Subject: Remote-control toy robot for next season

Hello,

We make toys for a large brand that reopens the price with us every year. They want a friendly, big-headed toy robot with a handset, for children from three years, and 50,000 sets a year. Our aim is 24 euros a set ex works, without cells. Please keep room for next year's price talks.

The robot drives on wheels, on hard floors and short carpet, at 0.18 m/s or more. It notices a person in front of it, and turns and nods its head. It should look at least 35 degrees to each side, and get there from the middle within a second. The nod needs at least 20 degrees in all. The eyes show moods and the robot speaks. The arms go from hanging to straight ahead, and must stay in either place with 50 g in each hand.

It stands 400 mm tall. With its arms down it must fit a carton space 250 mm wide and 240 mm deep. Robot, handset and cells together may weigh 2 kg. The robot runs on 6 V from cells that any supermarket sells, for two hours of play. It must not fall when it stands facing down an 8 degree slope.

The handset works in one small hand, so no more than 130 by 60 mm. It steers the robot and sends the child's voice to it, from 5 m away and without being pointed at it.

Children will twist the head, pull the arms and carry the robot by its head. Nothing may break, pinch a finger or come loose. The set must pass EN 71 and EN 62115, and the radio rules for Europe. Cells must stay out of a child's reach, and a cell put in backward must do no harm.

Kind regards,
Purchasing, toys

## Design

## What the brief asks of the structure

The robot is tall and top-heavy, and stands on a narrow base. Three load cases follow:

- **Driving.** For 1.7 kg on short carpet I take a rolling resistance of 0.1 of the weight: 1.7 N. Starting at 0.66 m/s² adds 1.1 N, so the wheels must push with 2.8 N.
- **Forcing.** A child twists the head or an arm against what holds it. Something must slip before a part breaks.
- **Pulling.** I design what a child can grip for a 90 N pull.

The price decides how much is motorised. At 50,000 a year, moulds pay for the plastic pieces, but each further motor is paid for in every set.

## A ball for a head

| Choice | Taken | Weighed against it | Why that loses |
|---|---|---|---|
| Nod axis | through the helmet's centre, 296 mm up | hinge at the neck bearing, 185 mm up | 26° of nod would move the ball 2 × 111 × sin 13° = 50 mm, and open a gap at the collar |
| Wheel axle | 40.5 mm ahead of the shoulder line, caster behind | axle under the shoulder line | the centre of mass, by estimate 7.5 mm ahead of that line, would tip the robot forward |
| Neck drive | worm and spur gears | spur gears alone | the head could sink when the power is off |
| Cells | four C | four AA | at about 1.1 A I expect roughly one hour from AA |
| Arms | posed by hand | a motor in each | two more drives work against the price aim |

The helmet has a radius of 104 mm, so its top is at 296 + 104 = 400 mm. Turn and nod axes cross at its centre. The collar can therefore stand 3 mm off the ball at every angle, and 1.8 mm off the raised chin strip. A tongue on the neck post closes the helmet's neck slot from inside, 1 mm from the wall.

## Wheels well forward, cells at the bottom

Each wheel has a bought toy gear motor. On a 44 mm tyre, 90 rpm gives 0.21 m/s. The rated 0.043 N m gives 0.043 / 0.022 = 1.95 N a wheel, or 3.9 N for the pair against the 2.8 N needed. The wheel hub's outer stub runs in the pod's cover, so the gearbox doesn't carry the wheel alone.

The caster trails by 8 mm. The cells stand upright in the base, with their middle 44.5 mm over the floor. The controller ramps the wheels over 0.4 s: 0.265 / 0.4 = 0.66 m/s² at the unloaded speed. In braking, I estimate that the caster lifts at 1.8 m/s².

## A neck that gives way

One gearbox design serves both turn and nod, which saves a set of moulds. With the large gear that it drives, the ratio is 36 × 48/12 × 66/12 = 792. A small brushed motor at 0.7 mN m and 35 % efficiency gives 0.19 N m at 60° a second.

The need is less. If the 0.5 kg head is 20 mm out of balance, it asks 0.10 N m, and starting it in 0.1 s about 0.04 N m more. The worm's lead angle is atan(0.6 / 7.2) = 4.8°, so it holds the head without power.

A sprung face clutch on each output protects the teeth. It slips at 7 N × 6.5 mm × tan(35° + 8.5° of friction) × 5.5 = 0.24 N m at the head. Ribs under the neck deck tie the turn gearbox to the journal's sleeve, so that the mesh doesn't spread first.

The turn gear is screwed under the neck journal and keeps it in the deck. When the robot is lifted by its head, less than 17 N hangs on those two screws. The 90 N pull puts 45 N on each, or 45 / (π × 2.2 × 3.3) = 2 N/mm² in its thread, where ABS bears over 20. A cam and switch on each axis tell the controller where the centre is, which costs less than encoders.

## Arms with a ball detent

A notched hub in each shoulder holds the arm in 30° steps. The spring presses a 5 mm ball with 9.5 N, and the notch's edge meets it at about 49°. That gives 9.5 × tan 49° × 11.6 mm = 0.13 N m before friction. A 50 g load 54 mm off the axis and the arm's own 50 g ask at most 0.053 N m.

## Shells, colours and processes

Helmet, body and arms part into front and rear halves, with their screws at the back. Colour comes from separate mouldings, so nothing needs paint.

| Pieces | Material | Process, and what it asks |
|---|---|---|
| Shells, pods, chassis, panels, handset, neck post, gearbox cases, wheel hubs | ABS | injection moulding; walls mostly 2 mm, sculpted skins drafted 1.5° |
| Lenses, sensor window | PC | injection moulding; dark, to hide the lamps |
| Neck deck, nod arms, gears, clutch, shoulder hubs, caster | acetal | injection moulding; sliding faces |
| Worm, gearbox cover | PA6 | injection moulding; the worm in a split cavity |
| Tyres | TPE | injection moulding; stretched over the rim |
| Battery contacts | stainless spring steel 301 | stamping, constant strip width |
| Springs of the minus contacts | stainless spring steel 301 | coiled, spot-welded to their contacts, then plated with 10 µm of copper under nickel |
| Clutch and detent springs | spring steel | coiled |
| Eye diffusers | PET film | die cut |
| Boards | FR4 | etched and reflowed |

Lenses, side ovals, ear insets and shoulder hubs are the same left and right. One mould makes all four direction marks.

## Power, boards and leads

Four C cells give 6 V, through a resettable fuse that holds 1.5 A. The main board carries the radio controller, four motor bridges, a 3.3 V converter and the voice amplifier. The bridges limit a wheel motor to 0.6 A and a neck motor to 0.5 A. Motors stop when the radio link drops.

C cells are 48.6 to 50 mm long, and leaf contacts 50 mm apart would press on none. So each minus contact carries a conical spring: three turns of 0.7 mm wire, 6 mm high when free, with 1.8 N per mm. The shortest cell leaves it 4.35 mm, and is pressed with 1.8 × (6 − 4.35) = 3.0 N. Bare, the four springs would add 4 × 0.12 = 0.5 ohm, and take 0.5 V at 1.1 A. With 10 µm of copper under their nickel it is about 4 × 0.04 = 0.16 ohm, or 0.18 V.

Ribs beside the plus contacts keep a reversed cell's flat end off the metal. Such a cell, if 50 mm long, leaves the spring 1.45 mm, and the coils nest in 0.7 mm. The head turns only 40° each way, so its harness passes through the hollow neck with slack and needs no slip ring. Motors, microswitches, loudspeaker, stick switch, AAA holder, pins and screws are bought.

## A handset for one hand

It is 116 mm long and 51 mm wide, with a thumb stick, a talk button and a microphone. Radio needs no aiming, which infrared would. The board's tail carries the aerial clear of the three AAA cells.

The bought AAA holder has no ribs against a reversed cell. The other two, with 2 × 1.5 − 1.5 = 1.5 V to spare, could charge it until it leaks or bursts. So two transistors, back to back in the plus lead, connect the cells only above 2.4 V, and block a reversed voltage too.

## Assembly and service

Gearboxes, arms, ears and the two head halves are built first. The head closes round the neck on its deck. The front body shell takes the chest button from the front, and then board, arms, chassis and head, each screwed down from behind. The rear shell, collar and bib close it. For service, the same screws open the body from the back. The head opens only once its side ovals are prised off, as they are glued on last and cross its seam. Cells change through a door with two captive screws.

## Check against the brief

| Target | Verdict |
|---|---|
| 400 mm tall | met |
| 250 × 240 mm, arms down | met: about 225 × 212 mm over panels and ears |
| 2 kg in all | met by estimate: 1.7 kg |
| 6 V, supermarket cells | met by calculation: four C cells, and even the shortest is pressed with 3 N |
| 0.18 m/s | met by calculation on hard floors with fresh cells: 0.21 m/s at 6 V and rated torque; short carpet to be tested: at 1.7 N, 0.18 m/s needs about 4.6 V at the motors, and if worn cells don't give that, a faster gear motor is needed |
| Head 35° each way, within 1 s | met: 40°, in 0.67 s at rated speed |
| Nod 20° | met: 26° |
| Arms hold 50 g a hand | met by calculation, hanging and straight ahead |
| 8° slope, facing down | to be tested; estimate 10° with loaded, raised hands |
| Two hours of play | to be tested |
| Notices a person; eyes and voice | to be tested |
| Handset 130 × 60 mm | met: 116 × 51 mm |
| Steering and voice over 5 m, no aiming | to be tested |
| Forced head, pulled arms, carrying by the head, no pinching | to be tested |
| Cells out of a child's reach | met in normal use: both covers are screwed shut and need a tool; after drops, to be tested |
| EN 71, EN 62115, radio rules | to be tested |
| Reversed cell | robot: met, the ribs break the circuit; handset: met by calculation, as 1.5 V is below the 2.4 V at which its cells are connected; to be tested |
| 24 euros, with room for next year's price talks | neither is shown: not costed; moulds, bought parts and assembly must be priced before release |

Weak spots:

- The soles stand only 4 mm over the floor, so deep carpet will drag.
- A forward fall isn't caught by the toes; the axle's place alone sets that limit.
- The stop at 110° lies between two notches, so an arm raised past 90° may sink back to the notch there.
- At the stops of the head's turn and of the arms, nothing slips. 90 N across a hand would press a shoulder's stop with about 90 × 54 / 12.7 = 380 N. The lugs and the ribs they meet must be worked out for such loads before release, and thickened if they are too weak.
- There are 72 different mouldings. Their moulds are the main risk to the price.

design.py (build123d, millimetres) builds the pieces and their assembly, and ends with product, the parts list, where each made piece names the folder of its shop programs. Its other words: bodies: what moves as one, the first standing still; joins: how the copies of a body hold; joints: a tree, each at 0 in the pose drawn; flexible: thin and springy; stops: copies that meet at the end of a range; couples: gears, screws, belts and cables; followers: pushed along until they touch; rolls: how it runs on the floor; springs: their two ends; cables: drawn only; order: each copy with the way it comes from, and how far; show: about six seconds of the product at work; along: threaded on before the wire is fixed; beside: lies by the product; yearly: how many are made in a year; spec: the ratings, loads, sizes and flows of such a product; turn: leaves its place by turning; drives: what moves each axis; tools: tool points with their payload. Part 1 of 4:

FILE: design.py
"""Emiglio, a remote-controlled toy robot, and its handset. It looks toward -y; its left side is +x."""

import math
from bisect import bisect
from collections import namedtuple
from functools import cache
from itertools import accumulate

from build123d import *


# ---------------------------------------------------------------- mouldings and fastenings
WALL = 2
DRAFT = 1.5  # of the sculpted shells
RIB_DRAFT = 0.7  # of bosses, ribs and bores
LEAN = math.tan(math.radians(RIB_DRAFT))
PIN_LEAN = math.tan(math.radians(0.6))  # of the mould's core pins
GLUE_GAP = 0.05
PEG, PEG_HOLE = 2.8, 2.9  # locate the coloured panels
LEAD = 0.4  # the lead-in of pegs, bosses and bores
GROOVE_R, GROOVE_DEPTH = 0.6, 0.25  # the styling lines
BOARD_T = 1.6
Screw = namedtuple("Screw", "d head high pilot clear boss well sleeve")
BIG = Screw(2.9, 5.5, 2.4, 2.3, 3.2, 6, 6.4, 9)  # thread-forming pan heads
SMALL = Screw(2.2, 4.2, 1.8, 1.75, 2.5, 4.8, 5, 7.6)
SPIGOT, FLOOR = 1.2, 2  # a boss enters its sleeve so far, and the screw's head bears on such a floor
CAPTIVE = Screw(2.5, 5, 2.1, 3.5, 2.8, 7.8, 5.8, 8.2)  # the battery covers' M2.5 pan heads; the pilot takes a brass insert
CAPTIVE_L, INSERT_L, RETAINER, RETAINER_ROOM = 10, 4, (5, 0.5), 4.4  # a screw backs out of its insert before its washer meets the cover
X, Y, Z = Vector(1, 0, 0), Vector(0, 1, 0), Vector(0, 0, 1)
FRONT = Plane.XZ
REAR = Plane((0, 0, 0), x_dir=-X, z_dir=Y)
SIDES = (1, -1)  # left, right

# ---------------------------------------------------------------- head: from its centre, with the helmet's seam upright
PIVOT = Vector(0, -6, 296)
HEAD_R = 104
NOD = 14  # the head looks down by so much
NOD_RANGE, TURN_RANGE = (-25, 1), (-40, 40)
LIP = 1.5  # the halves overlap
HELMET_SCREWS, HELMET_JOINT = [(35, 86), (87, 19)], -24  # x, z; y where boss and sleeve meet
CHEEK_SCREW = (75, -40.5)  # the lowest pair goes into the face, which so stands on the rear helmet
NECK_SLOT = (14, 34.6, 28.5)  # half width, length before and behind the seam
SLOT_BEVEL = (0.6, 20, 2.6)  # land, slope and length: its front end lifts a finger off the guard
FACE_R, FACE_AT = 105, Vector(0, 21, -12)
OPENING = [(0, -9), (22, -7.5), (42, -3), (60, 0.5), (72, 0), (78, -7), (79, -22), (75.5, -41), (64, -57), (47, -66), (25, -68.5), (0, -68)]
BROW = [(0, 10), (26, 10.5), (50, 12), (70, 13.5), (82, 11), (87, 0), (88, -20), (84, -42), (70, -60), (50, -69), (26, -70.5), (0, -70)]
FACE_EDGE = [(0, 14), (22, 14), (42, 13), (66, 9), (80, 0), (83.5, -22), (79, -44), (67, -60), (48, -70), (25, -72), (0, -72)]
FACE_SCREW, CHIN_SCREW, CHIN_LUG = (26, -81, 8), (25, -57, -72.5), 8.2
MOUTH_W, MOUTH_Z = 21, (-58, -63)
EYE_DROP, EYE_OUT = 20.5, 28.3  # the eyes lie so far below the level, and look so far aside
LENS_R, LENS_CONE, LENS_FLANGE, LENS_FOOT = 25, 31, 29.4, 97.1
DIFFUSER_D, DIFFUSER_T = 55, 0.3
EYE_X = round((LENS_FOOT - DIFFUSER_T) * math.sin(math.radians(EYE_OUT)), 1)
EYE_BOARD, EYE_BOARD_Z, EYE_SCREW = (50, 74, 20), 71, 33  # width, height, corner
BAFFLE_R, BAFFLE_PUPIL, BAFFLE_CELLS, BAFFLE_PEG = 23.4, 9, 6, 22.2
PANEL_T = 2.2
CROWN_SIDE_AT, CROWN_SIDE_PEGS = (50, 30), [(-32, -18), (-6, -4)]  # bearing, elevation
CROWN_SIDE = [(14, 52), (-14, 25), (-32, 2), (-48, -24), (-42, -31), (-2, -31), (21, -26), (27, -18), (34, -2), (34, 19), (28, 40), (21, 51)]
CROWN_AT, CROWN_PEGS = (0, 45), [(0, 0), (0, -25)]
CROWN = [(0, 15), (19, 12.5), (37, 5), (38, -2), (28, -25), (14, -41), (2.5, -48)]
CHIN_AT, CHIN_PEGS, CHIN_T = (0, -48.5), [(-12, 1), (12, 1)], 1.2  # the strip passes under the collar
CHIN = [(0, 8.5), (23, 7.5), (27.5, 7), (26, 2), (16, -6), (0, -8.5)]
OVAL_AT, OVAL, OVAL_TURN, OVAL_HIGH, OVAL_PEG = (101.5, -7.5), (45.5, 33.5), 30, 3.8, 12
VENTS, VENT_W, VENT_HIGH, VENT_DROP = (91.5, 85.5), 44, 2.2, 2  # over the loudspeaker
VENT_DISH = (54, 10, 0.6)  # length, radius and depth of the hollow round each
SENSOR_BARS = [[(0, 28.5), (15.5, 31), (13, 25), (0, 22.5)], [(0, 20.5), (9.5, 21.5), (8, 17), (0, 16)]]
SENSOR_EYES, SENSOR_EYE_D = [(-10, 26.7), (0, 25.5), (10, 26.7)], 4
SENSOR_BOARD, SENSOR_AT, SENSOR_SCREW = (50, 16), Vector(0, -90, 27), 21
SENSOR_SCREEN = (4.6, 5.8, 19.5, 32.5)  # a wall on each side of the receiver keeps the lamps' light off it
SPEAKER_RISE, SPEAKER_D, SPEAKER_RIM, SPEAKER_SCREW = 61, 40, 1.2, (25.5, -57, 71)
CLAMP_D, CLAMP_BORE, CLAMP_BAR, CLAMP_T, CLAMP_EAR = 45, 35, (59, 24), 3.2, 7.4
ARM_SEAT, ARM_FLANGE, ARM_SCREWS = -62, 2.7, [(48, 22), (34, 36)]  # where the two nod arms carry the front helmet
ARM_TAIL, TAIL_W, TAIL_TONGUE, ARM_RIM = (92, 26), 10, 10, (1.6, 11)  # their tails carry the rear helmet; y, z of the tip
GRIP_RISE, GRIP_DEPTH, GRIP_R, GRIP_W = 39.5, 8, 27, 53  # the finger recess
HELMET_LINES, JAW_LINE = [(43, 31), (-2.5, 40)], (-2, 30)  # height at the back, slope
BADGE_AT, BADGE_D, BADGE_LINE, BADGE_EMBLEM = (180, -23), 58, 3.5, 35
EAR_AT, EAR_YAW, EAR_DROOP = Vector(95.5, 16, 64.5), 21, 40
EAR, EAR_INSET, EAR_INSET_AT, EAR_PEG, EAR_SCREW = (32, 25, 11.5), (20, 16), 8, 10, -7
EAR_ROOT, EAR_NECK, EAR_T = 56, 8, 3  # height and size of the blade that the helmet's seam traps

# ---------------------------------------------------------------- torso: rows are (z, x from, x to, y from, y to, fullness)
UPRIGHT = Plane((0, 0, 0), x_dir=Z, z_dir=Y)
CHEST = [(84, -22, 22, -26, 16, 2.2), (100, -36, 36, -43, 30, 2.2), (116, -46, 46, -51, 39, 2.3), (140, -52, 52, -54, 46, 2.4),
         (160, -57, 57, -54, 57, 2.4), (178, -61, 61, -53, 62, 2.4), (196, -64, 64, -48, 56, 2.4), (216, -61, 61, -40, 46, 2.4)]
HIPS = [(13, -46, 46, -43, 63, 2.8), (50, -50, 50, -43, 65, 2.8), (85, -54, 54, -40, 58, 2.7), (130, -57, 57, -38, 49, 2.6)]
NECK_OPENING = 110  # a ball about the head's height
WAIST_SCREW, COLLAR_SCREW = (42, SPIGOT, 122), (47, -24, 191)
FRONT_LINE, REAR_LINE = (10, 97), [(0, 66), (20, 67), (38, 70)]
COLLAR_T, COLLAR_GAP = 2.6, 3
COLLAR_EDGE = [(0, 171.6), (33, 179), (55, 191), (72, 207)]
BIB_EDGE = [(0, 142), (20, 146), (38, 161), (49, 184), (57, 199), (72, 207)]
COLLAR_OVAL, COLLAR_LINE, BIB_LINE = (29, 9, 181.5), [(33, 175), (41, 189), (49, 206)], [(0, 160), (22, 163), (44, 172)]
CHEST_PANEL, CHEST_PEGS = [(52, 180), (40, 175), (23, 166), (28, 155), (33, 136), (39, 138), (46, 158)], [(39, 167), (36, 143)]
BUTTON_Z, RING_D, RING_FACE, CUP_FLOOR = 143.5, 52, -58, -47
BUTTON_D, BUTTON_EMBLEM, EMBLEM_LINE, EMBLEM_PROUD = 43, 35, 5.4, (2.2, 7.5)  # the bow, the bar
STEM_T, CHEST_KEY = 1.2, 9  # a blade of a button's stem runs in a slot, and keeps the emblem upright
BUTTON_TRAVEL, BUTTON_FLOAT, BUTTON_FLANGE = 0.25, 0.4, 1.2  # a button rides on its switch, with so much room beyond each end of the stroke
MAIN_BOARD, MAIN_AT, MAIN_SCREW = (72, 52), Vector(0, -25.8, 130), (32, 21)

# ---------------------------------------------------------------- arms
SHOULDER, SHOULDER_DROOP, SHOULDER_RANGE = Vector(61, 0, 171), 15, (-110, 20)
SHOULDER_SEAT = [(-14, -29, 29, -28, 28, 2), (1, -24.5, 24.5, -22, 22, 2)]  # along the shoulder's axis
SHOULDER_BALL, SHOULDER_BALL_AT = (27, 24), (66, 0, 172)
JOURNAL_D, SADDLE, TONGUE, TONGUE_SCREW = 16, -9, (13, 6, 14), 9
STAR_R, STAR_W, NOTCHES, STOP_R, STOP_W, DETENT_AT, DETENT_SEAT = 10.2, 7.5, 12, 14.5, 4, -18, 11.6
DETENT_BALL, DETENT_SPRING, DETENT_LONG = 5, (4.8, 0.7), 15  # outside, wire; fitted
CAP_W, CAP_SCREW = 6, 13.5  # the cap that holds a shoulder's journal in its saddle
ARM = [(120, 82, 111, -24, 16, 2.2), (135, 73, 109, -22, 19, 2.2), (146, 64, 105, -21, 21, 2.2), (160, 60, 99, -20, 21, 2.1), (178, 58, 88, -16, 17, 2)]
ARM_SCREW, WRIST_Z = (92, SPIGOT, 139), 123
FOREARM_AT, FOREARM_RISE, FOREARM_PEGS = (90, 0, 147), 19, [(-8, 0), (8, 0)]
FOREARM_PANEL = [(-21, 0), (-16, 12), (-2, 16), (12, 12), (20, 3), (20, -3), (12, -12), (-2, -16), (-16, -12)]
HAND_AT = Plane((97, 0, 0), x_dir=Z, z_dir=-X)
HAND = [(95, -25, 6, -11, 6, 2.2), (116, -23, 12, -12.5, 11, 2.2), (125, -22, 14, -12, 13, 2.2)]
THUMB = [(108, -30, -16, -4, 12, 2), (125, -26, -13, -4, 11, 2)]
FINGER_LINES, FINGER_ROOT, HAND_SCREW = (-14.5, -5), 106, (-4, 112)
WRIST_TONGUE, WRIST_T = (-11, 3), 2.5

# ---------------------------------------------------------------- leg pods: rows are (z, y from, y to, outward, inward, fullness)
POD_AT = Plane((55, 0, 0), x_dir=Z, z_dir=-X)
POD = [(3, -69, 67, -25, 31, 2.6), (34, -74, 72, -29, 33, 2.6), (50, -71, 72, -29, 33, 2.5), (76, -57, 62, -26, 28, 2.3), (121, -38, 39, -17, 16, 2.2)]
POD_ENDS, SOLE = ((21, "flat"), (24, "dome")), 4
POD_SCREWS = [(0, 110), (-36, 70), (-68, 26), (0, 9.4), (62, 25), (55, 62)]
JOINED_BOSSES = {2: 190, 3: 270}  # which of them, and the angle toward its wall
POD_LINES = [(41, 41, 43, 48, 55, 62, 69, 74, 74, 71, 70), (32, 32, 30, 24, 20, 18, 17.5, 19, 26, 35, 39)]  # heights at even angles from toe to heel
KNEE_AT, KNEE_RISE, KNEE, KNEE_PEGS = (-36.5, 65.5), 33, (33, 17.5), [(-15, 0), (15, 0)]
PANEL_X, PANEL = 29, (-37, 51, 82)  # the flat side that is screwed to the chassis
PANEL_SCREWS, LEAD_HOLE, LEAD_HOLE_D = [(-10, 62), (42, 20), (-10, 24.5)], (30, 36), 8.5
TYRE_STRETCH, TYRE_CROWN = 0.025, 0.5
AXLE_Y, WHEEL_D, TYRE, RIM_D, STUB_D, STUB_L = -40.5, 44, (22, 30.5), 37, 9, 8  # the tyre's faces, from the gear motor's foot
NOTCH_LAND = (6, 13.5)  # heights of the front edge of the wheel's notch, at the seam and at its outer end
MOTOR_STAND, MOTOR_TILT = 6, 6  # the gear motor stands off the wall, clear of its curve, and its tail rises over the lowest boss

# ---------------------------------------------------------------- chassis and cells
FLOOR_Z, DOOR_STAND, WELL_TOP, WELL_WALL = 13, 3.5, 72.5, 1.5
FLOOR_EDGE = [(0, -40.5), (14, -39.8), (23, -37.6), (28.8, -33), (28.8, 44), (30.5, 50.5), (24, 56), (14, 59.4), (0, 60.4)]
CELL_D, CELL_L, CELL_X, CELL_Y, WELL_Y = 26.2, 50, 13.3, 13.5, -10  # IEC R14, size C
DOOR, DOOR_SCREW = (56.6, 59, 14), 25.8
CHASSIS_SCREW = (11, -24, 83.5)
CONTACT_T, CONTACT_W, CONTACT_BEND, CONTACT_HIGH, CONTACT_PEG, CONTACT_SCREW = 0.3, 5, 1.2, 3, -2.4, 1.5
CONTACT_SPRING = (10, 5.5, 0.7)  # across its base and its tip, wire; three turns, 6 high when free
CASTER_Y, CASTER_TRAIL, CASTER_SEAT, ROLLER_D, ROLLER_W, STEM_D, STEM_L = 42, 8, 20, 16, 10, 5.6, 22
CASTER_ROOM, CASTER_THRUST, CASTER_PIN = 31, (8.2, 0.8), (3, 15)  # the fork bears on a small boss, so that the trail can swing it
POWER_AT, POWER_SCREW, POWER_TRAVEL = Vector(21.5, 28.6, 18), 7.5, 3

# ---------------------------------------------------------------- neck and its two gearboxes
DECK_Z, DECK_X, DECK_Y, DECK_FORK, DECK_SCREW = 180, 35, (-42, 48), 30, (29.6, -24, 175.5)
BRACE_T, BRACE_LOW, BRACE_DEEP, BRACE_KNEE = 1, 11, 18, 29  # ribs under the deck: edge; depth over the turn gear and at a boss; radius where they deepen
THRUST_Z, NECK_JOURNAL, NECK_FLANGE_R, JOURNAL_L, TOWER = 185, 30, 26.5, 17, (13, 7.5)
JOURNAL_SCREW, NOD_PIN, NOD_CAM_R, NOD_CAM_W, CAM_LIFT = 11, (5, 40), 12, 3, 1.5
GUARD_R, GUARD_T, GUARD_HALF, GUARD_SPAN, GUARD_WEB, GUARD_BEVEL = 101, 1.2, (12, 17), (15, 29.3), (22, 24), 32  # it shuts the helmet's slot; angles from straight down
TURN_SWITCH, STOP_LUG, STOP_REACH, STOP_SPAN = 50, 7.5, 32, 20  # bearing of the centre switch; the lug's half angle and radius; the angle of each stop
RING_TEETH, PINION_TEETH, RING_MODULE, RING_W = 66, 12, 0.8, 6
CLUTCH_TEETH, WORM_TEETH, FINE_MODULE, WORM_D = 48, 36, 0.6, 7.2
SHIFT, BACKLASH = 0.3, 0.12  # the pinions are shifted out, and their wheels in
RING_APART = RING_MODULE * (RING_TEETH + PINION_TEETH) / 2
IDLER_X = FINE_MODULE * (CLUTCH_TEETH + PINION_TEETH) / 2
WORM_X = IDLER_X + (FINE_MODULE * WORM_TEETH + WORM_D) / 2
TURN_BOX_BEARING, NOD_BOX_BEARING = 99, -56  # where each output pinion stands on its ring gear
CASE_H, CASE_FLOOR, CASE_WALL, CASE_R = 19, 1.8, 1.6, 17.2
CASE_EDGE = [(0, 13.6), (24, 13.6), (39, 7.5), (44.4, -9), (44.4, -38.9), (20.4, -38.9), (20.4, -13.6), (0, -13.6)]
CASE_SCREWS, CASE_EARS = [(-13, -13), (18.5, -24), (42.6, 1.5)], [(12, 17.5), (28, 17.5)]
WORM_Z, MOTOR_FRONT, WORM_ENDS, CLUTCH_Z, RING_Z = 9.35, -12, (-10, 5), 16.4, 23.5
WORM_HUB, WORM_SEAT = 2.4, -3
EAR_COLLAR, COVER_LIP, COLLAR_LIP = (8.6, 1.5), (1.2, 1.4, 60), 0.8
OUTPUT_PIN, OUTPUT_PIN_Z, IDLER_PIN = (4, 32), -4, (2, 18)
DOGS, DOG_HIGH, DOG_FLANK, CLUTCH_SPRING, CLUTCH_LONG, OUTPUT_TUBE = 6, 0.7, 35, (9.5, 0.8), 6.2, 6.8

# ---------------------------------------------------------------- handset: rows are (along it, across from, to, back, front, fullness)
REMOTE = [(0, -19, 19, -14, 15, 3), (42, -24.5, 24.5, -16, 16.5, 3), (80, -25.5, 25.5, -16, 17, 3), (116, -22.5, 22.5, -14, 15, 2.8)]
REMOTE_ENDS, REMOTE_WALL = ((32, "dome"), (15, "dome")), 1.8
REMOTE_FOOT, REMOTE_LEAN, REMOTE_TURN = Vector(170.5, -144, 0.8), 28, -73
PAD_AT, PAD_SLOPE, MARK_R, MARK, MARK_T = (98.5, 0, 10.5), 28, 11, (15, 7.5), 0.95
PAD_BROW = (-7, 12.8)  # centre and radius: the pad rises out of the shell under the rear mark
STICK_D, STICK_HIGH, STICK_DISH, STICK_TILT, STICK_HOLE, STICK_DOME = 18, 8, 30, 15, 18.6, 12.1
STICK_DEEP, STICK_PIVOT, STICK_STEM, STICK_FLANGE = 13, 3, (3.2, 12), 13.2  # the switch's board lies so far under the pad
STICK_BOARD, STICK_POST, STICK_PEG, STICK_STAND = (14, 39), 16.5, 3, (89.2, 96, 4.5)
TALK_X, TALK_SEAT, TALK_RING, TALK_D, TALK_EMBLEM, TALK_LINE = 66, 14.6, 19, 14, 10.4, 1.5
HOLDER_X, HOLDER_Z, MIC_X, MIC, MIC_PORT = 53, 3.6, 37, (4, 1.3), 1
REMOTE_BOARD_X, REMOTE_BOARD = 51, (68, 32, 5)  # its tail carries the aerial clear of the cells
REMOTE_SCREWS, LID_SCREW, LID, LID_HOOK = [(7, 0), (103, 16), (103, -16)], (83.6, 0, -11.2), (25.5, 88.5, 18.5), (6, 5, 2.2)

# ---------------------------------------------------------------- bought units, from their data sheets
TT_T, TT_W, TT_SHAFT, TT_FLAT, TT_OUT, TT_HOLES, TT_PEG = 18.8, 22.5, 5.4, 3.7, 9, (20.5, 17.5), 11
MOTOR_D, MOTOR_FLATS, MOTOR_L, MOTOR_BOSS = 20.1, 15.1, 25, 6.1
SWITCH_T, SWITCH_PITCH, SWITCH_POST, SWITCH_PLUNGER = 5.3, 13, (3, 1.5), Vector(-2.85, 7.2, 2.65)  # D2HW with screw flange: switches after 0.8, bottoms after 2.1
TACT_H, HOLDER, HOLDER_HOLES = 5, (52, 36, 12), [(-12, -11.5), (12, 11.5)]
STICK_LEADS = (3.2, 6)  # pitch, reach

HEAD_AT = Location(PIVOT, (NOD, 0, 0))

# ---------------------------------------------------------------- plugs and pads, in their boards' coordinates
MAIN_PLUGS = {"supply": (0, -21.5), "left wheel": (-22, -21.5), "right wheel": (22, -21.5), "turn motor": (-11, -21.5), "turn switch": (11, -21.5), "nod": (31.5, -7), "head": (31.5, 8), "power": (-3.5, 4.5)}
SENSOR_PLUGS = {"harness": (0, 4), "left eye": (12, -4.2), "right eye": (-12, -4.2), "speaker": (11.5, 4)}
EYE_PLUG, STICK_PLUG, REMOTE_PLUGS = (-8, 0), (0, 9.6), {"cells": (-28.5, 10), "stick": (31, 8.6)}  # all on the backs of their boards
PLUG_H, SMALL_PLUG_H = 6, 4.3

# ================================================================ plain shapes
def sin(degrees):
    return math.sin(math.radians(degrees))


def cos(degrees):
    return math.cos(math.radians(degrees))


def tan(degrees):
    return math.tan(math.radians(degrees))


def block(x0, x1, y0, y1, z0, z1):
    return Solid.make_box(abs(x1 - x0), abs(y1 - y0), abs(z1 - z0), Plane((min(x0, x1), min(y0, y1), min(z0, z1))))


def rod(d, z0, z1, x=0, y=0):
    return Solid.make_cylinder(d / 2, abs(z1 - z0), Plane((x, y, min(z0, z1))))


def post(d, z0, z1, x=0, y=0, lean=LEAN):
    """A drafted round: d across at z0, and growing toward z1."""
    return Solid.make_cone(d / 2, d / 2 + lean * abs(z1 - z0), abs(z1 - z0), Plane((x, y, z0), z_dir=Z * (z1 - z0)))


def rib(x0, x1, y0, y1, z0, z1, lean=LEAN):
    """A drafted block: that size at z0, and growing toward z1."""
    (x0, x1), (y0, y1) = sorted((x0, x1)), sorted((y0, y1))
    ends = [Wire.make_polygon([(x0 - g, y0 - g, z), (x1 + g, y0 - g, z), (x1 + g, y1 + g, z), (x0 - g, y1 + g, z)]) for z, g in ((z0, 0), (z1, lean * abs(z1 - z0)))]
    return Solid.make_loft(ends, ruled=True)


def ball(radius, centre=(0, 0, 0)):
    return Solid.make_sphere(radius, Plane(centre, x_dir=-Z, z_dir=X))


def spheroid(radius, pole, at):
    """A ball of that radius about Z of the plane at, squeezed or drawn out to pole."""
    arc = Edge.make_spline([(radius * sin(a) * (a < 180), 0, -pole * cos(a)) for a in range(0, 181, 10)], [X, -X])
    return at * Solid.revolve(Face(Wire([arc, Edge.make_line(arc @ 1, arc @ 0)])), 360, Axis.Z)


def turned(profile):
    """A polygon of (radius, z), turned about Z."""
    return Solid.revolve(Face(Wire.make_polygon([(r, 0, z) for r, z in profile])), 360, Axis.Z)


def dowel(d, z0, z1, x=0, y=0, lean=0, lead=LEAD):
    """A round with a lead-in at z0; lean widens it toward z1."""
    long = abs(z1 - z0)
    return Plane((x, y, z0), z_dir=Z * (z1 - z0)) * turned([(0, 0), (d / 2 - lead, 0), (d / 2, lead), (d / 2 + lean * (long - lead), long), (0, long)])


def lead_in(d, z, way, x=0, y=0, lead=LEAD):
    """The chamfer of a bore whose mouth lies at z and opens up (way 1) or down."""
    return post(d - 0.2, z - way * (lead + 0.1), z + way * 0.1, x, y, lean=1)


def prism(outline, z0, z1):
    return Solid.extrude(Pos(0, 0, z0) * (outline if isinstance(outline, Face) else Face(outline)), Z * (z1 - z0))


def drafted(face, z0, z1, degrees=1):
    """That outline at z0, narrowing toward z1."""
    return Solid.extrude_taper(Pos(0, 0, z0) * (face if isinstance(face, Face) else Face(face)), Z * (z1 - z0), degrees)


def gable(height, at, slope=1):
    """All that lies beyond height along X of the plane at, where that face falls off to both sides of the plane as a draft."""
    drop = 300 * tan(slope)
    return at * Solid.extrude(Face(Wire.make_polygon([(height - drop, -300, -300), (height, -300, 0), (height - drop, -300, 300), (height + 400, -300, 300), (height + 400, -300, -300)])), Y * 600)


def both(points):
    """A closed outline from its left half."""
    return [*points, *((-x, z) for x, z in reversed(points) if x)]


def pairs(points):
    return [(side * x, *rest) for x, *rest in points for side in SIDES]


def loop(points):
    return Wire([Edge.make_spline(points, periodic=True)])


def flowing(corners, cut=0.25):
    """A smooth outline within these corners."""
    for _ in range(2):
        corners = [tuple(a + (b - a) * t for a, b in zip(p, q)) for p, q in zip(corners, [*corners[1:], corners[0]]) for t in (cut, 1 - cut)]
    return loop([tuple((a + b) / 2 for a, b in zip(p, q)) for p, q in zip(corners[::2], corners[1::2])])


def oval(a, b, x=0, y=0, turn=0):
    return Location((x, y, 0), (0, 0, turn)) * Wire([Edge.make_ellipse(a, b)])


def meet(solid, point, way):
    """Where a line through point along way leaves the solid, and the normal there."""
    return max(solid.find_intersection_points(Axis(point, way)), key=lambda found: found[0].dot(way))


def crowned(shape, radius):
    """Rounds the rim where the upright sides meet the top."""
    edges = lambda low, high: {e for f in shape.faces() if low < f.normal_at().Z < high for e in f.edges()}
    return shape.solid().fillet(radius, sorted(edges(-0.001, 0.02) & edges(0.05, 2), key=lambda e: (-round(e.length, 2), tuple(e @ 0.5))))


def emblem(d, line, turn):
    """The bow and the bar of the raised emblem, open toward turn."""
    with BuildSketch() as marks:
        SlotArc(Edge.make_circle((d - line) / 2, Plane.XY, 33, 327), line)
        with Locations(((d - line) / 7, 0)):
            SlotCenterToCenter(0.69 * (d - line), line)
    return [Rot(0, 0, turn) * face for face in marks.faces()]


def coil(outside, wire, long):
    with BuildPart() as spring:
        with BuildSketch():
            Circle(outside / 2)
            Circle(outside / 2 - wire, mode=Mode.SUBTRACT)
        extrude(amount=long)
    return spring.part


def widened(face, gap=GLUE_GAP):
    return face.outer_wire().offset_2d(gap)


# ================================================================ screw joints: at lies where boss and sleeve meet, with Z toward the screw's head
def seat(x, y, z, way):
    return Plane((x, y, z), z_dir=way)


def pilot(screw, depth=None):
    """The hole in which a screw forms its thread; no deeper than a core pin can stand."""
    return post(screw.pilot, 0, -min(depth or 100, 9 * screw.pilot), lean=-PIN_LEAN)


def boss(at, screw, reach=40, depth=None):
    return at * (dowel(screw.boss, 0, -reach, lean=LEAN) - pilot(screw, depth))


def spigot(at, screw):
    """The tip of a boss that stands over the parting."""
    return at * (dowel(screw.boss - 0.3, 0, -SPIGOT - 0.5) - pilot(screw))


def sleeve(at, screw, reach=45, collar=SPIGOT + 1):
    return at * post(screw.sleeve, -collar, reach)


def well(at, screw, reach=45, collar=SPIGOT + 2):
    """What a sleeve lacks: the well, the screw's clearance and the socket for the boss."""
    socket = screw.boss / 2 + 0.15
    return at * turned([(0, -collar), (socket, -collar), (socket, 0), (screw.clear / 2, 0), (screw.clear / 2, FLOOR), (screw.well / 2, FLOOR), (screw.well / 2 + LEAN * reach, reach), (0, reach)])


def insert_hole(at):
    """Room for a captive screw's washer, then the seat of its insert."""
    mouth, foot, bore = RETAINER[0] / 2 + 0.2, -RETAINER_ROOM - INSERT_L, CAPTIVE.pilot / 2
    return at * turned([(0, 0.1), (mouth + 0.06, 0.1), (mouth, -RETAINER_ROOM), (bore, -RETAINER_ROOM), (bore, foot), (CAPTIVE.clear / 2, foot), (CAPTIVE.clear / 2, foot - 1), (0, foot - 1)])


def screwed(at, grip=FLOOR):
    return at.offset(grip).location


# ================================================================ sculpted bodies
def spaced(points, count, step):
    """So many points at even steps along a finely drawn line; step(a, b) measures it."""
    run = [0, *accumulate(step(a, b) for a, b in zip(points, points[1:]))]
    spots = [(bisect(run, s := run[-1] * k / (count - 1)) - 1, s) for k in range(1, count - 1)]
    return [points[0], *([a + (b - a) * (s - run[i]) / (run[i + 1] - run[i]) for a, b in zip(points[i], points[i + 1])] for i, s in spots), points[-1]], run[-1]


def arch(x, y0, y1, high, n, slope):
    """Half an outline across X at x, from y1 over the height high to y0. n: 2 an ellipse, 3 full. It leans in by slope, the draft."""
    y, half = (y0 + y1) / 2, (y1 - y0) / 2
    lean = min(slope * abs(high), 0.6 * half)
    rise = [sin(k / 2) ** (2 / n) if 0 < k < 360 else 0 for k in range(361)]
    fine = [(x, y + (half - lean * r) * math.copysign(abs(cos(k / 2)) ** (2 / n), cos(k / 2)), high * r) for k, r in enumerate(rise)]
    points, long = spaced(fine, 13, math.dist)
    ways = [Vector(0, -lean, way * high).normalized() * (long / 12) for way in (1, -1)]
    return Edge.make_spline([tuple(p) for p in points], ways, parameters=list(range(13)), scale=False)


def row_at(rows, x):
    """The row at x, on curves that pass through the given ones and never overshoot them."""
    rates = [[(v - u) / (b[0] - a[0]) for u, v in zip(a, b)] for a, b in zip(rows, rows[1:])]
    slopes = [rates[0], *([2 * p * q / (p + q) if p * q > 0 else 0 for p, q in zip(a, b)] for a, b in zip(rates, rates[1:])), rates[-1]]
    k = min(max(bisect([r[0] for r in rows], x) - 1, 0), len(rows) - 2)
    h = rows[k + 1][0] - rows[k][0]
    t = (x - rows[k][0]) / h
    return [(1 + 2 * t) * (1 - t) ** 2 * a + t * (1 - t) ** 2 * h * p + t * t * (3 - 2 * t) * b + t * t * (t - 1) * h * q for a, b, p, q in zip(rows[k], rows[k + 1], slopes[k], slopes[k + 1])]


def sections(rows, wall, past, start, end):
    """Rows at even steps, set in by wall and closed at their ends."""
    x0, x1 = (row[0] + way * (wall if how else -abs(wall) / 2) for row, way, how in ((rows[0], 1, start), (rows[-1], -1, end)))
    fine = []
    for k in range(361):
        x = x0 + (x1 - x0) * (1 - cos(k / 2)) / 2
        before, here, after = (row_at(rows, x + d) for d in (-2, 0, 2))
        y0, y1, z0, z1 = (here[i] + wall * math.hypot(1, (after[i] - before[i]) / 4) * (1 if i % 2 else -1) + past * (i > 2) for i in range(1, 5))
        for how, left in ((start, x - x0), (end, x1 - x)):
            if how and left < (depth := how[0] - wall):
                full, y = math.sqrt(max(1 - (1 - left / depth) ** 2, 0)), (y0 + y1) / 2
                f, edge = (full, 0) if how[1] == "dome" else (1, depth * (1 - full))
                y0, y1, z0, z1 = y + (y0 - y) * f + edge, y + (y1 - y) * f - edge, z0 * f + edge, z1 * f - edge
                x = x if full > 0.1 else None
        if x is not None:
            fine.append((x, y0, y1, z0, z1, here[5]))
    return spaced(fine, 25, lambda a, b: math.hypot(b[0] - a[0], math.dist(a[1:5], b[1:5]) / 1.6))[0]


def lofted(rows, at, wall=0, side=0, start=None, end=None, draft=DRAFT):
    """A smooth solid along X of the plane at, parted on that plane, through rows (x, y0, y1, z0, z1, n) and set in by wall.
    start, end: (depth, "dome" or "flat") closes that end; without it the end is square, and a room runs out through it.
    side: 1 or -1 gives one half; the half of a room reaches a little over the parting."""
    past = side * abs(wall) / 4
    rows = sections(rows, wall, past, start, end)
    near = [(rows[max(k - 1, 0)], rows[min(k + 1, len(rows) - 1)]) for k in range(len(rows))]
    slopes = [tan(draft) * min(math.hypot(1, max(abs(b[1] - a[1]), abs(b[2] - a[2])) / (b[0] - a[0])), 4) for a, b in near]
    arches = [[arch(*r[:3], r[3 + (s > 0)], r[5], slope) for r, slope in zip(rows, slopes)] for s in ([side] if side else SIDES)]
    if not side:
        return at * Solid.make_loft([Wire(pair) for pair in zip(*arches)])
    skin = Shell.make_loft([Wire([a]) for a in arches[0]]).face()
    rims, ends = ([e for e in skin.edges() if (abs((e @ 0.5).Z) < 1e-4) == flat] for flat in (True, False))
    chords = [Edge.make_line(e @ 0, e @ 1) for e in ends]
    return at.offset(-past) * Solid(Shell([skin, Face(Wire(rims + chords)), *(Face(Wire(pair)) for pair in zip(ends, chords))])).fix()


def groove(found, run_out=0):
    """The tool that leaves a fine groove through these (point, normal) of a skin, and runs straight on at both ends."""
    spots = [p + n * (GROOVE_R - GROOVE_DEPTH) for p, n in found]
    if run_out:
        line = Edge.make_spline(spots)
        spots = [spots[0] - (line % 0) * run_out, *spots, spots[-1] + (line % 1) * run_out]
    path = Edge.make_spline(spots)
    return Solid.sweep(Wire.make_circle(GROOVE_R, Plane(path @ 0, x_dir=found[0][1] - (path % 0) * found[0][1].dot(path % 0), z_dir=path % 0)), path)


def styling_line(skin, points, way):
    """A groove where the skin is seen from way at these points."""
    return groove([meet(skin, p, way) for p in points])


def along(points, count):
    """So many points, evenly spaced on a curve through these."""
    curve = Edge.make_spline(points)
    return [curve @ (k / (count - 1)) for k in range(count)]


# ================================================================ head
def facing(bearing, rise):
    """The plane through the head's centre that looks out that way."""
    return Plane((0, 0, 0), x_dir=(cos(bearing), sin(bearing), 0), z_dir=(sin(bearing) * cos(rise), -cos(bearing) * cos(rise), sin(rise)))


def crown_side_at(side):
    return facing(side * CROWN_SIDE_AT[0], CROWN_SIDE_AT[1])


def oval_at(side):
    at = facing(side * OVAL_AT[0], OVAL_AT[1])
    return Plane((0, 0, 0), x_dir=at.x_dir * cos(OVAL_TURN) + at.y_dir * side * sin(OVAL_TURN), z_dir=at.z_dir)


def eye_at(side):
    """From the centre of the face, Z forward and X toward that eye."""
    return Plane(FACE_AT, x_dir=(side * cos(EYE_DROP), 0, -sin(EYE_DROP)), z_dir=-Y)


def ear_at(side):
    out, ahead = Vector(side * cos(EAR_YAW), -sin(EAR_YAW), 0), Vector(-side * sin(EAR_YAW), -cos(EAR_YAW), 0)
    return Plane((side * EAR_AT.X, EAR_AT.Y, EAR_AT.Z), x_dir=ahead * cos(EAR_DROOP) - Z * sin(EAR_DROOP), z_dir=out)


def ear_root(side):
    """Where the ear's blade passes the helmet's seam: Y is up, and Z lies along the blade."""
    return Plane((side * math.sqrt((HEAD_R - WALL / 2) ** 2 - EAR_ROOT**2), 0, EAR_ROOT), x_dir=Z.cross(ear_at(side).z_dir), z_dir=ear_at(side).z_dir)


LENS_AT = Rot(0, EYE_OUT, 0)
OVAL_PEGS = [(-OVAL_PEG, 0), (OVAL_PEG, 0)]
BADGE_PEGS = [(side * (BADGE_D - BADGE_LINE) / 2, 0) for side in SIDES]
FRONT_PEGS = [(facing(*CROWN_AT), CROWN_PEGS), (facing(*CHIN_AT), CHIN_PEGS), *((crown_side_at(s), [(s * x, y) for x, y in CROWN_SIDE_PEGS]) for s in SIDES)]
REAR_PEGS = [(facing(*BADGE_AT), BADGE_PEGS, Y), *((oval_at(s), OVAL_PEGS, X * s) for s in SIDES)]
HELMET_SEATS = [seat(x, HELMET_JOINT, z, Y) for x, z in pairs(HELMET_SCREWS)]
CHEEK_SEATS = [seat(x, HELMET_JOINT, z, Y) for x, z in pairs([CHEEK_SCREW])]
ARM_SEATS = [seat(x, ARM_SEAT, z, Y) for x, z in pairs(ARM_SCREWS)]
FACE_SEATS = [seat(*p, Y) for p in pairs([FACE_SCREW])]
CHIN_SEATS = [seat(*p, Y) for p in pairs([CHIN_SCREW])]
SENSOR_SEATS = [seat(side * SENSOR_SCREW, SENSOR_AT.Y, SENSOR_AT.Z, Y) for side in SIDES]
SPEAKER_SEATS = [seat(*p, Y) for p in pairs([SPEAKER_SCREW])]
SPEAKER_AT = facing(0, SPEAKER_RISE)
EYE_SEATS = [seat(*eye_at(side).from_local_coords((EYE_X, up * EYE_SCREW, EYE_BOARD_Z)), Y) for side in SIDES for up in SIDES]


def over(x, y, radius=HEAD_R):
    """The height of the ball over a point."""
    return math.sqrt(radius**2 - x * x - y * y)


def peg_holes(at, places, pull, out=8):
    """Windows along the mould's pull that just take a panel's slanting pegs."""
    plan = Plane((0, 0, 0), x_dir=pull.cross(at.z_dir), z_dir=pull)
    boxes = [(plan.location.inverse() * (at * rod(PEG_HOLE, over(x, y) - WALL, over(x, y) + 0.3, x, y))).bounding_box() for x, y in places]
    return [plan * rib(b.min.X + 0.02, b.max.X - 0.02, b.min.Y, b.max.Y, b.min.Z - 2.5, b.max.Z + out) for b in boxes]


def funnel(wall=0):
    """The bevel from the helmet's brow down to the face, or the back of a wall behind it."""
    rims = []
    for outline, radius, centre in ((BROW, HEAD_R, Vector()), (OPENING, FACE_R, FACE_AT)):
        rims.append([Vector(x, centre.Y - over(x, z - centre.Z, radius), z) for x, z in both(outline)])
    near, far = [], []
    for k, (a, b) in enumerate(zip(*rims)):
        run = sum((rim[(k + 1) % len(rim)] - rim[k - 1] for rim in rims), Vector())
        slope = (b - a).normalized()
        back = run.cross(slope).normalized() * wall
        near.append(a - slope * 4 + back)
        far.append(b + slope * 4 + back)
    ends = [Wire([Edge.make_spline(rim, periodic=True, parameters=list(range(len(rim) + 1)))]) for rim in (near, far)]
    return Solid.make_loft([Vertex(0, -260, -50), *ends, Vertex(0, -10, -35)], ruled=True)


def neck_slot(way):
    half, before, behind = NECK_SLOT
    if way > 0:
        return FRONT * rib(-half, half, -HEAD_R - 5, -85, -behind, 3)
    land, slope, long = SLOT_BEVEL
    edge = over(before, 0, HEAD_R - WALL + land)
    bevel = turned([(0, -4), (HEAD_R + 9, -4), (HEAD_R + 9, before + long), (edge + long * tan(slope), before + long), (edge, before), (0, before)])
    return FRONT * (rib(-half, half, -HEAD_R - 5, -85, before + long + 1, -3) & bevel)


def ear_notches(way):
    """In the front (way -1) or rear half, open toward the other."""
    return [ear_root(side) * block(side * way * (EAR_T / 2 + 0.05), -side * way * 5, -EAR_NECK / 2 - 0.2, EAR_NECK / 2 + 0.2, -5.5, 5.5) for side in SIDES]


def vents():
    """Two slots that follow the crown, open along the pull."""
    tools = []
    for z in VENTS:
        ends = []
        for depth, grow in ((25, 0), (85, 60 * LEAN)):
            with BuildSketch() as slot:
                SlotArc(Edge.make_three_point_arc((-VENT_W / 2, z - VENT_DROP), (0, z), (VENT_W / 2, z - VENT_DROP)), VENT_HIGH - 0.7 + 2 * grow)
            ends.append(FRONT.offset(depth) * slot.face().outer_wire())
        tools.append(Solid.make_loft(ends, ruled=True))
    return tools


def vent_dishes():
    long, radius, deep = VENT_DISH
    path = 1 / (1 / HEAD_R - 8 * deep / long**2)  # flatter than the crown, so that each runs out at its ends
    ways = [facing(0, math.degrees(math.asin(z / HEAD_R))) for z in VENTS]
    return [Solid.make_torus(path + radius, radius, Plane(at.z_dir * (HEAD_R - deep - path), x_dir=-at.z_dir, z_dir=at.y_dir)) for at in ways]


def helmet_line(z, slope):
    axis = Vector(0, -sin(slope), cos(slope))
    height, path = axis.dot(Vector(0, over(0, z), z)) / HEAD_R, HEAD_R + GROOVE_R - GROOVE_DEPTH
    return Solid.make_torus(path * math.sqrt(1 - height**2), GROOVE_R, Plane(axis * height * path, x_dir=axis.cross(X) * -1, z_dir=axis))


def tail_socket(side):
    """It takes the tongue of a nod arm"""
    (tip, z), x, mouth = ARM_TAIL, side * (NOD_RING_X + WALL / 2), ARM_TAIL[0] - TAIL_TONGUE + 3
    box = lambda gap, start, end, lean=LEAN: REAR * rib(x - WALL / 2 - gap, x + WALL / 2 + gap, z - TAIL_W / 2 - gap, z + TAIL_W / 2 + gap, start, end, lean)
    return box(1.5, mouth, HEAD_R) - [box(0.01, HEAD_R, mouth - 1, PIN_LEAN / 2), box(0, mouth + 0.9, mouth - 0.1, 1)]


def sensor_bars():
    bars = []
    for top, corner, foot, bottom in SENSOR_BARS:
        flip = lambda p: (-p[0], p[1])
        with BuildSketch() as bar:
            with BuildLine():
                ThreePointArc(flip(corner), top, corner)
                Line(corner, foot)
                ThreePointArc(foot, bottom, flip(foot))
                Line(flip(foot), flip(corner))
            make_face()
            fillet(bar.vertices(), 0.9)
        bars.append(bar.face())
    return bars


def badge_marks(gap=0):
    return [Pos(0, HEAD_R * sin(BADGE_AT[1])) * drafted(face, 78, 106, 0.8) for face in emblem(BADGE_EMBLEM + 0.4 + 2 * gap, EMBLEM_LINE + 0.4 + 2 * gap, 0)]


def grip(wall=0):
    at = facing(180, GRIP_RISE)
    return spheroid(GRIP_R + wall, GRIP_W + wall, Plane(at.z_dir * (HEAD_R - GRIP_DEPTH + GRIP_R), x_dir=at.z_dir, z_dir=X))


def helmet_half(way):
    """Half of the ball, before or behind the seam. The front half has the lip, and the rear half its rebate."""
    inner, step, high = HEAD_R - WALL, HEAD_R - 0.95 - 0.1 * (way < 0), LIP + 0.2 * (way > 0)
    rim = (step, 0), (step, high), (inner if way < 0 else over(high, 0, inner), high)
    with BuildPart() as half:
        with BuildSketch(Plane((0, 0, 0), x_dir=-Z, z_dir=X)):
            with BuildLine():
                CenterArc((0, 0), HEAD_R, 0, way * 90)
                Polyline((HEAD_R, 0), *rim, *([(inner, 0)] if way < 0 else []))
                RadiusArc((inner, 0) if way < 0 else rim[-1], (0, way * inner), -way * inner)
                Line((0, way * inner), (0, way * HEAD_R))
            make_face()
        revolve(axis=Axis.Y)
    return half.part


@cache
def make_front_helmet():
    inside = ball(HEAD_R - WALL / 2)
    posts = [*(boss(at, BIG) for at in HELMET_SEATS + ARM_SEATS), *(boss(at, SMALL) for at in SENSOR_SEATS + SPEAKER_SEATS)]
    with BuildPart() as helmet:
        add(helmet_half(-1))
        add([p & inside for p in posts])
        add((funnel(WALL) & ball(HEAD_R - 0.7)) - ball(FACE_R + GLUE_GAP, FACE_AT))
        add([*(boss(at, SMALL, 25) & inside for at in FACE_SEATS), *(boss(at, SMALL, 25, 6) & inside for at in CHIN_SEATS)])
        add(funnel(), mode=Mode.SUBTRACT)
        add([*vent_dishes(), helmet_line(*JAW_LINE)], mode=Mode.SUBTRACT)
        add([neck_slot(-1), *ear_notches(-1), *vents()], mode=Mode.SUBTRACT)
        add([FRONT * prism(widened(bar), 90, 110) for bar in sensor_bars()], mode=Mode.SUBTRACT)
        add([hole for at, places in FRONT_PEGS for hole in peg_holes(at, places, -Y)], mode=Mode.SUBTRACT)
    return helmet.part


@cache
def make_rear_helmet():
    inside = ball(HEAD_R - WALL / 2)
    with BuildPart() as helmet:
        add(helmet_half(1))
        add([grip(WALL) & inside, *(sleeve(at, BIG, 90, SPIGOT) & inside for at in HELMET_SEATS + CHEEK_SEATS), *(tail_socket(side) & inside for side in SIDES)])
        add([grip(), neck_slot(1), *ear_notches(1), *(well(at, BIG, 90) for at in HELMET_SEATS + CHEEK_SEATS)], mode=Mode.SUBTRACT)
        add([helmet_line(*line) for line in HELMET_LINES], mode=Mode.SUBTRACT)
        add([REAR * mark for mark in badge_marks(GLUE_GAP)], mode=Mode.SUBTRACT)
        add([hole for pegs in REAR_PEGS for hole in peg_holes(*pegs)], mode=Mode.SUBTRACT)
    return helmet.part


def helmet_panel(outline, pegs, high=PANEL_T, rim=1.3):
    """A raised panel that lies on the helmet, about Z through the head's centre."""
    with BuildPart() as panel:
        add(crowned(prism(outline, 70, 120) & ball(HEAD_R + high), rim))
        add(ball(HEAD_R + GLUE_GAP), mode=Mode.SUBTRACT)
        add([dowel(PEG, over(x, y) - WALL, over(x, y) + high / 2, x, y) for x, y in pegs])
    return panel.part


@cache
def make_left_crown_panel():
    return helmet_panel(flowing(CROWN_SIDE), CROWN_SIDE_PEGS)


def make_right_crown_panel():
    return mirror(make_left_crown_panel(), Plane.YZ)


def make_middle_crown_panel():
    return helmet_panel(flowing(both(CROWN)), CROWN_PEGS)


def make_chin_strip():
    return helmet_panel(flowing(both(CHIN)), CHIN_PEGS, CHIN_T, 0.6)


def oval_cushion(wall=0):
    return crowned(prism(oval(OVAL[0] - wall, OVAL[1] - wall), 70 - wall, 120) & ball(HEAD_R + OVAL_HIGH - wall), 3 - wall)


def make_side_oval():
    with BuildPart() as cushion:
        add(oval_cushion())
        add([oval_cushion(WALL), ball(HEAD_R + GLUE_GAP)], mode=Mode.SUBTRACT)
        add([dowel(PEG - 0.15, over(x, y) - WALL, over(x, y) + OVAL_HIGH - 1, x, y, LEAN) for x, y in OVAL_PEGS])
    return cushion.part


def make_badge_ring():
    outer, inner, foot, top = BADGE_D / 2, BADGE_D / 2 - BADGE_LINE, HEAD_R + GLUE_GAP, HEAD_R + 1.6
    with BuildPart() as ring:
        with BuildSketch(Plane.XZ) as rim:
            Circle(top)
            Circle(foot, mode=Mode.SUBTRACT)
            with Locations((inner, 0)):
                Rectangle(BADGE_LINE, top, align=Align.MIN, mode=Mode.INTERSECT)
            fillet([v for v in rim.vertices() if math.hypot(v.X, v.Y) > top - 0.1], 0.7)
        revolve(axis=Axis.Z)
        add([dowel(PEG, over(x, y) - WALL, over(x, y) + 0.6, x, y) for x, y in BADGE_PEGS])
    return ring.part


def backing(outline):
    """A plate behind the helmet's wall, which ties together what shows through it."""
    return (prism(outline, 60, 110) & ball(HEAD_R - WALL - GLUE_GAP)) - ball(HEAD_R - WALL - 1.2)


def make_badge_emblem():
    with BuildPart() as badge:
        add(backing(Pos(0, HEAD_R * sin(BADGE_AT[1])) * Wire.make_circle(BADGE_EMBLEM / 2 + 2)))
        add([crowned(mark & ball(HEAD_R + 1.2), 1) - ball(HEAD_R - WALL - 0.6) for mark in badge_marks()])
        add([mark & ball(HEAD_R - 0.6) for mark in badge_marks(-1.6)], mode=Mode.SUBTRACT)
    return badge.part


def make_sensor_window():
    """Opaque, with a hole for each lamp and one for the receiver."""
    x0, x1, low, high = SENSOR_SCREEN
    with BuildSketch() as plate:
        with Locations((0, 24)):
            RectangleRounded(35, 18.6, 3)
    with BuildPart() as window:
        add(backing(plate.face()))
        add([(prism(bar, 60, 110) & ball(HEAD_R + 0.3)) - ball(HEAD_R - WALL - 0.6) for bar in sensor_bars()])
        add([rib(side * x0, side * x1, low, high, 0.1 - SENSOR_AT.Y, HEAD_R) & ball(HEAD_R - WALL - 0.4) for side in SIDES])
        add([rod(SENSOR_EYE_D, 90, 110, x, z) for x, z in SENSOR_EYES], mode=Mode.SUBTRACT)
    return window.part


def lens_cone(gap=0):
    rim = over(LENS_R, 0, FACE_R)
    return turned([(0, rim + 5), (LENS_R + gap - 5 * tan(LENS_CONE), rim + 5), (LENS_R + gap + 4.5 * tan(LENS_CONE), rim - 4.5), (0, rim - 4.5)])


def mouth(wall=0):
    """A scoop with a level top."""
    top, low = MOUTH_Z
    at = Plane((0, FACE_AT.Y - over(0, top - FACE_AT.Z, FACE_R) - 0.5, top), x_dir=-Y, z_dir=X)
    return spheroid(top - low + wall, MOUTH_W / 2 + wall, at) & FRONT * rib(-20, 20, low - 10, top + wall, 60, 90)


@cache
def make_face_plate():
    """Held at the brow, the cheeks and the chin."""
    inside = ball(FACE_R - WALL / 2, FACE_AT)
    lugs = [at * post(CHIN_LUG, FLOOR, -14) for at in CHIN_SEATS]
    with BuildPart() as face:
        add((FRONT * prism(loop(both(FACE_EDGE)), 20, 100) + lugs) & ball(FACE_R, FACE_AT))
        add(ball(FACE_R - WALL, FACE_AT) - lugs, mode=Mode.SUBTRACT)
        add([mouth(1.6) & inside, *(boss(at, SMALL, 30) & inside for at in EYE_SEATS), *(boss(at, BIG, 30) & inside for at in CHEEK_SEATS), *(at * post(SMALL.sleeve, 0, 5) for at in FACE_SEATS)])
        add([mouth(), *(well(at, SMALL, 8) for at in FACE_SEATS), *(at * (post(SMALL.boss + 0.3, 0, -15) + rod(SMALL.clear, -1, FLOOR)) for at in CHIN_SEATS)], mode=Mode.SUBTRACT)
        add([eye_at(side) * LENS_AT * lens_cone(GLUE_GAP) for side in SIDES], mode=Mode.SUBTRACT)
    return face.part


def make_lens():
    with BuildPart() as lens:
        add(lens_cone() & ball(FACE_R + 0.8))
        add(rod(2 * LENS_FLANGE, LENS_FOOT - 1, FACE_R) & ball(FACE_R - WALL - GLUE_GAP))
        add([rod(DIFFUSER_D + 0.3, 90, LENS_FOOT), post(2 * LENS_R - 1.6, FACE_R, 90, lean=tan(DRAFT)) & ball(FACE_R - WALL + 0.6)], mode=Mode.SUBTRACT)
    return lens.part

def make_diffuser():
    with BuildPart() as film:
        with BuildSketch():
            Circle(DIFFUSER_D / 2)
        extrude(amount=DIFFUSER_T)
    return film.part


def make_baffle():
    """Seven cells, one to each lamp of an eye"""
    high, foot, lean = 32, 2, tan(1)
    with BuildPart() as baffle:
        add([post(2 * r, 0, high, lean=-lean) - post(2 * (r - foot), -0.1, high + 0.1, lean=lean) for r in (BAFFLE_R, BAFFLE_PUPIL)])
        with PolarLocations(0, BAFFLE_CELLS):
            add(rib(BAFFLE_PUPIL - 1.6, BAFFLE_R - 0.4, -foot / 2, foot / 2, 0, high, -lean))
        add(Pos(-EYE_X, 0, -EYE_BOARD_Z) * LENS_AT * block(-60, 60, -60, 60, LENS_FOOT - DIFFUSER_T, 140), mode=Mode.SUBTRACT)
        add([dowel(1.4, -BOARD_T, 0.5, side * BAFFLE_PEG, lead=0.3) for side in SIDES])
    return baffle.part


def circuit_board(width, height, corner, holes):
    with BuildPart() as board:
        with BuildSketch():
            RectangleRounded(width, height, corner)
            for x, y, d in holes:
                with Locations((x, y)):
                    Circle(d / 2, mode=Mode.SUBTRACT)
        extrude(amount=BOARD_T)
    return board.part


EYE_HOLES = [hole for side in SIDES for hole in ((0, side * EYE_SCREW, SMALL.clear), (side * BAFFLE_PEG, 0, 1.5))]
SENSOR_HOLES = [(side * SENSOR_SCREW, 0, SMALL.clear) for side in SIDES]


def make_eye_board():
    return circuit_board(*EYE_BOARD, EYE_HOLES)


def make_sensor_board():
    return circuit_board(*SENSOR_BOARD, 2, SENSOR_HOLES)


SPEAKER_FACE = over(SPEAKER_D / 2, 0, HEAD_R - WALL - GLUE_GAP)


def clamp_ear_room(side, back=0):
    """Before an ear of the loudspeaker's clamp, where the helmet's boss stands."""
    x, y, z = SPEAKER_SCREW
    return SPEAKER_AT.location.inverse() * block(side * (x - CLAMP_EAR / 2), side * (x + CLAMP_EAR), y - 80, y + back, z - CLAMP_EAR / 2 + 0.1, z + 80)


def make_speaker_clamp():
    """It holds the loudspeaker's rim against the helmet, and closes round the vents, so that the cone's front plays only through them"""
    (x, y, z), here, half, bed = SPEAKER_SCREW, SPEAKER_AT.location.inverse(), CLAMP_EAR / 2, HEAD_R - WALL - GLUE_GAP
    with BuildSketch() as outline:
        Circle(CLAMP_D / 2)
        RectangleRounded(*CLAMP_BAR, 2)
    with BuildSketch() as fork:
        with Locations((0, -half)):
            SlotCenterToCenter(2 * half, SMALL.clear, rotation=90)
    with BuildPart() as clamp:
        add((prism(outline.face(), 85, HEAD_R) & ball(bed)) - ball(bed - CLAMP_T))
        add([clamp_ear_room(side) for side in SIDES], mode=Mode.SUBTRACT)
        add([(here * block(side * x - half, side * x + half, y, y + WALL, z - half, HEAD_R)) & ball(bed - CLAMP_T / 2) for side in SIDES])
        add([here * (FRONT * (Pos(side * x, z) * prism(fork.face(), -y - WALL - 1, 1 - y))) for side in SIDES], mode=Mode.SUBTRACT)
        add([rod(SPEAKER_D + 0.3, SPEAKER_FACE - SPEAKER_RIM, HEAD_R), rod(CLAMP_BORE, 90, HEAD_R)], mode=Mode.SUBTRACT)
    return clamp.part


@cache
def ear_form(wall, side):
    long, wide, thick = EAR
    return lofted([(x, -wide, wide, -thick, thick, 2.3) for x in (-long, long)], Plane.XY, wall, side, (long - 1, "dome"), (long - 1, "dome"))


def ear_bed(radius):
    """The helmet as the left ear sees it; before the seam it runs straight on, so that the front half slides under the ear."""
    edges = [Edge.make_three_point_arc((radius, 0, 0), (radius * cos(45), 0, radius * sin(45)), (0, 0, radius)), *Wire.make_polygon([(0, 0, radius), (0, 0, -40), (radius, 0, -40), (radius, 0, 0)], close=False).edges()]
    return ear_at(1).location.inverse() * (REAR * Solid.revolve(Face(Wire(edges)), 360, Axis.Z))


EAR_SEAT = seat(EAR_SCREW, 0, -SPIGOT, -Z)
EAR_BLADE = ear_at(1).location.inverse() * ear_root(1).location
EAR_PEGS = [(EAR_INSET_AT + side * EAR_PEG, 0) for side in SIDES]


@cache
def make_left_outer_ear():
    with BuildPart() as ear:
        add(ear_form(0, 1))
        add(ear_form(WALL, 1) - boss(EAR_SEAT, SMALL, 15), mode=Mode.SUBTRACT)
        add(spigot(EAR_SEAT, SMALL))
        add([ear_bed(HEAD_R + GLUE_GAP), *(rod(PEG_HOLE, 2, 15, x, y) for x, y in EAR_PEGS)], mode=Mode.SUBTRACT)
    return ear.part


def ear_waist(gap=0):
    """Two windows through the ear's wall, which leave a hook at each edge of the blade to catch behind the helmet's wall."""
    inside = ear_at(1).location.inverse() * (REAR * rod(2 * (HEAD_R - WALL - 0.45 - gap), -30, 30))
    return [EAR_BLADE * rib(-EAR_T / 2 + 0.05, EAR_T / 2 - 0.05, way * (EAR_NECK / 2 + 0.15 - gap), way * (EAR_NECK / 2 + 2.7), -11, 12) - inside for way in SIDES]


@cache
def make_left_inner_ear():
    blade = EAR_BLADE * rib(-EAR_T / 2 + 0.15, EAR_T / 2 - 0.15, -EAR_NECK / 2 - 2.5, EAR_NECK / 2 + 2.5, -9, 9) & ear_bed(HEAD_R + 1)
    with BuildPart() as ear:
        add(ear_form(0, -1))
        add([ear_form(WALL, -1) - ear_bed(HEAD_R + WALL) - sleeve(EAR_SEAT, SMALL, 15), ear_bed(HEAD_R + GLUE_GAP)], mode=Mode.SUBTRACT)
        add(blade)
        add([well(EAR_SEAT, SMALL, 15), *ear_waist()], mode=Mode.SUBTRACT)
    return ear.part


def make_right_outer_ear():
    return mirror(make_left_outer_ear(), Plane.XZ)


def make_right_inner_ear():
    return mirror(make_left_inner_ear(), Plane.XZ)


def skin_panel(outline, form, at, pegs, high=PANEL_T, rim=1.3, peg_long=WALL):
    """A raised panel on a sculpted skin, about Z of the plane at. form(wall) gives that skin, set in by wall."""
    local = lambda wall: at.location.inverse() * form(wall)
    with BuildPart() as panel:
        add(crowned(prism(outline, 0, 100) & local(-high), rim))
        add(local(-GLUE_GAP), mode=Mode.SUBTRACT)
        for x, y in pegs:
            foot = meet(local(0), (x, y, 0), Z)[0].Z
            add(dowel(PEG, foot - peg_long, foot + high / 2, x, y))
    return panel.part


def make_ear_inset():
    return skin_panel(oval(*EAR_INSET, EAR_INSET_AT), lambda wall: ear_form(wall, 1), Plane.XY.offset(1), EAR_PEGS, 1.8, 1)


# ================================================================ torso
def shoulder_axis(side):
    return Vector(side * cos(SHOULDER_DROOP), 0, -sin(SHOULDER_DROOP))


def shoulder_at(side, way=1):
    """X along the shoulder's axis, outward or inward, and Z to the rear."""
    return Plane((side * SHOULDER.X, 0, SHOULDER.Z), x_dir=shoulder_axis(side) * way, z_dir=Y)


def both_sides(solids):
    return [s for solid in solids for s in (solid, solid.mirror(Plane.YZ))]


@cache
def chest_form(wall, way):
    return lofted(CHEST, UPRIGHT, wall, way)


@cache
def torso_form(wall, way):
    """The front (way -1) or rear half of chest, hips and shoulder seats, set in by wall."""
    shoulder = lofted(SHOULDER_SEAT, shoulder_at(1), wall, way) - gable(-wall, shoulder_at(1))
    return chest_form(wall, way) + [lofted(HIPS, UPRIGHT, wall, way, end=(14, "flat")), *both_sides([shoulder])]


@cache
def pod_form(wall, side, draft=DRAFT):
    """The left pod: side -1 is its cover, 1 its inner wall, 0 the whole."""
    return lofted(POD, POD_AT, wall, side, *POD_ENDS, draft)


def torso_openings(gap=0):
    """Where the head, the pods and the shoulder hubs pass."""
    bore = shoulder_at(1) * Rot(0, 90, 0) * rod(JOURNAL_D + 0.35 + gap, SADDLE - 1, 1)
    return [ball(NECK_OPENING + gap, (0, 0, PIVOT.Z)), *both_sides([pod_form(-0.25 - gap, 0), bore])]
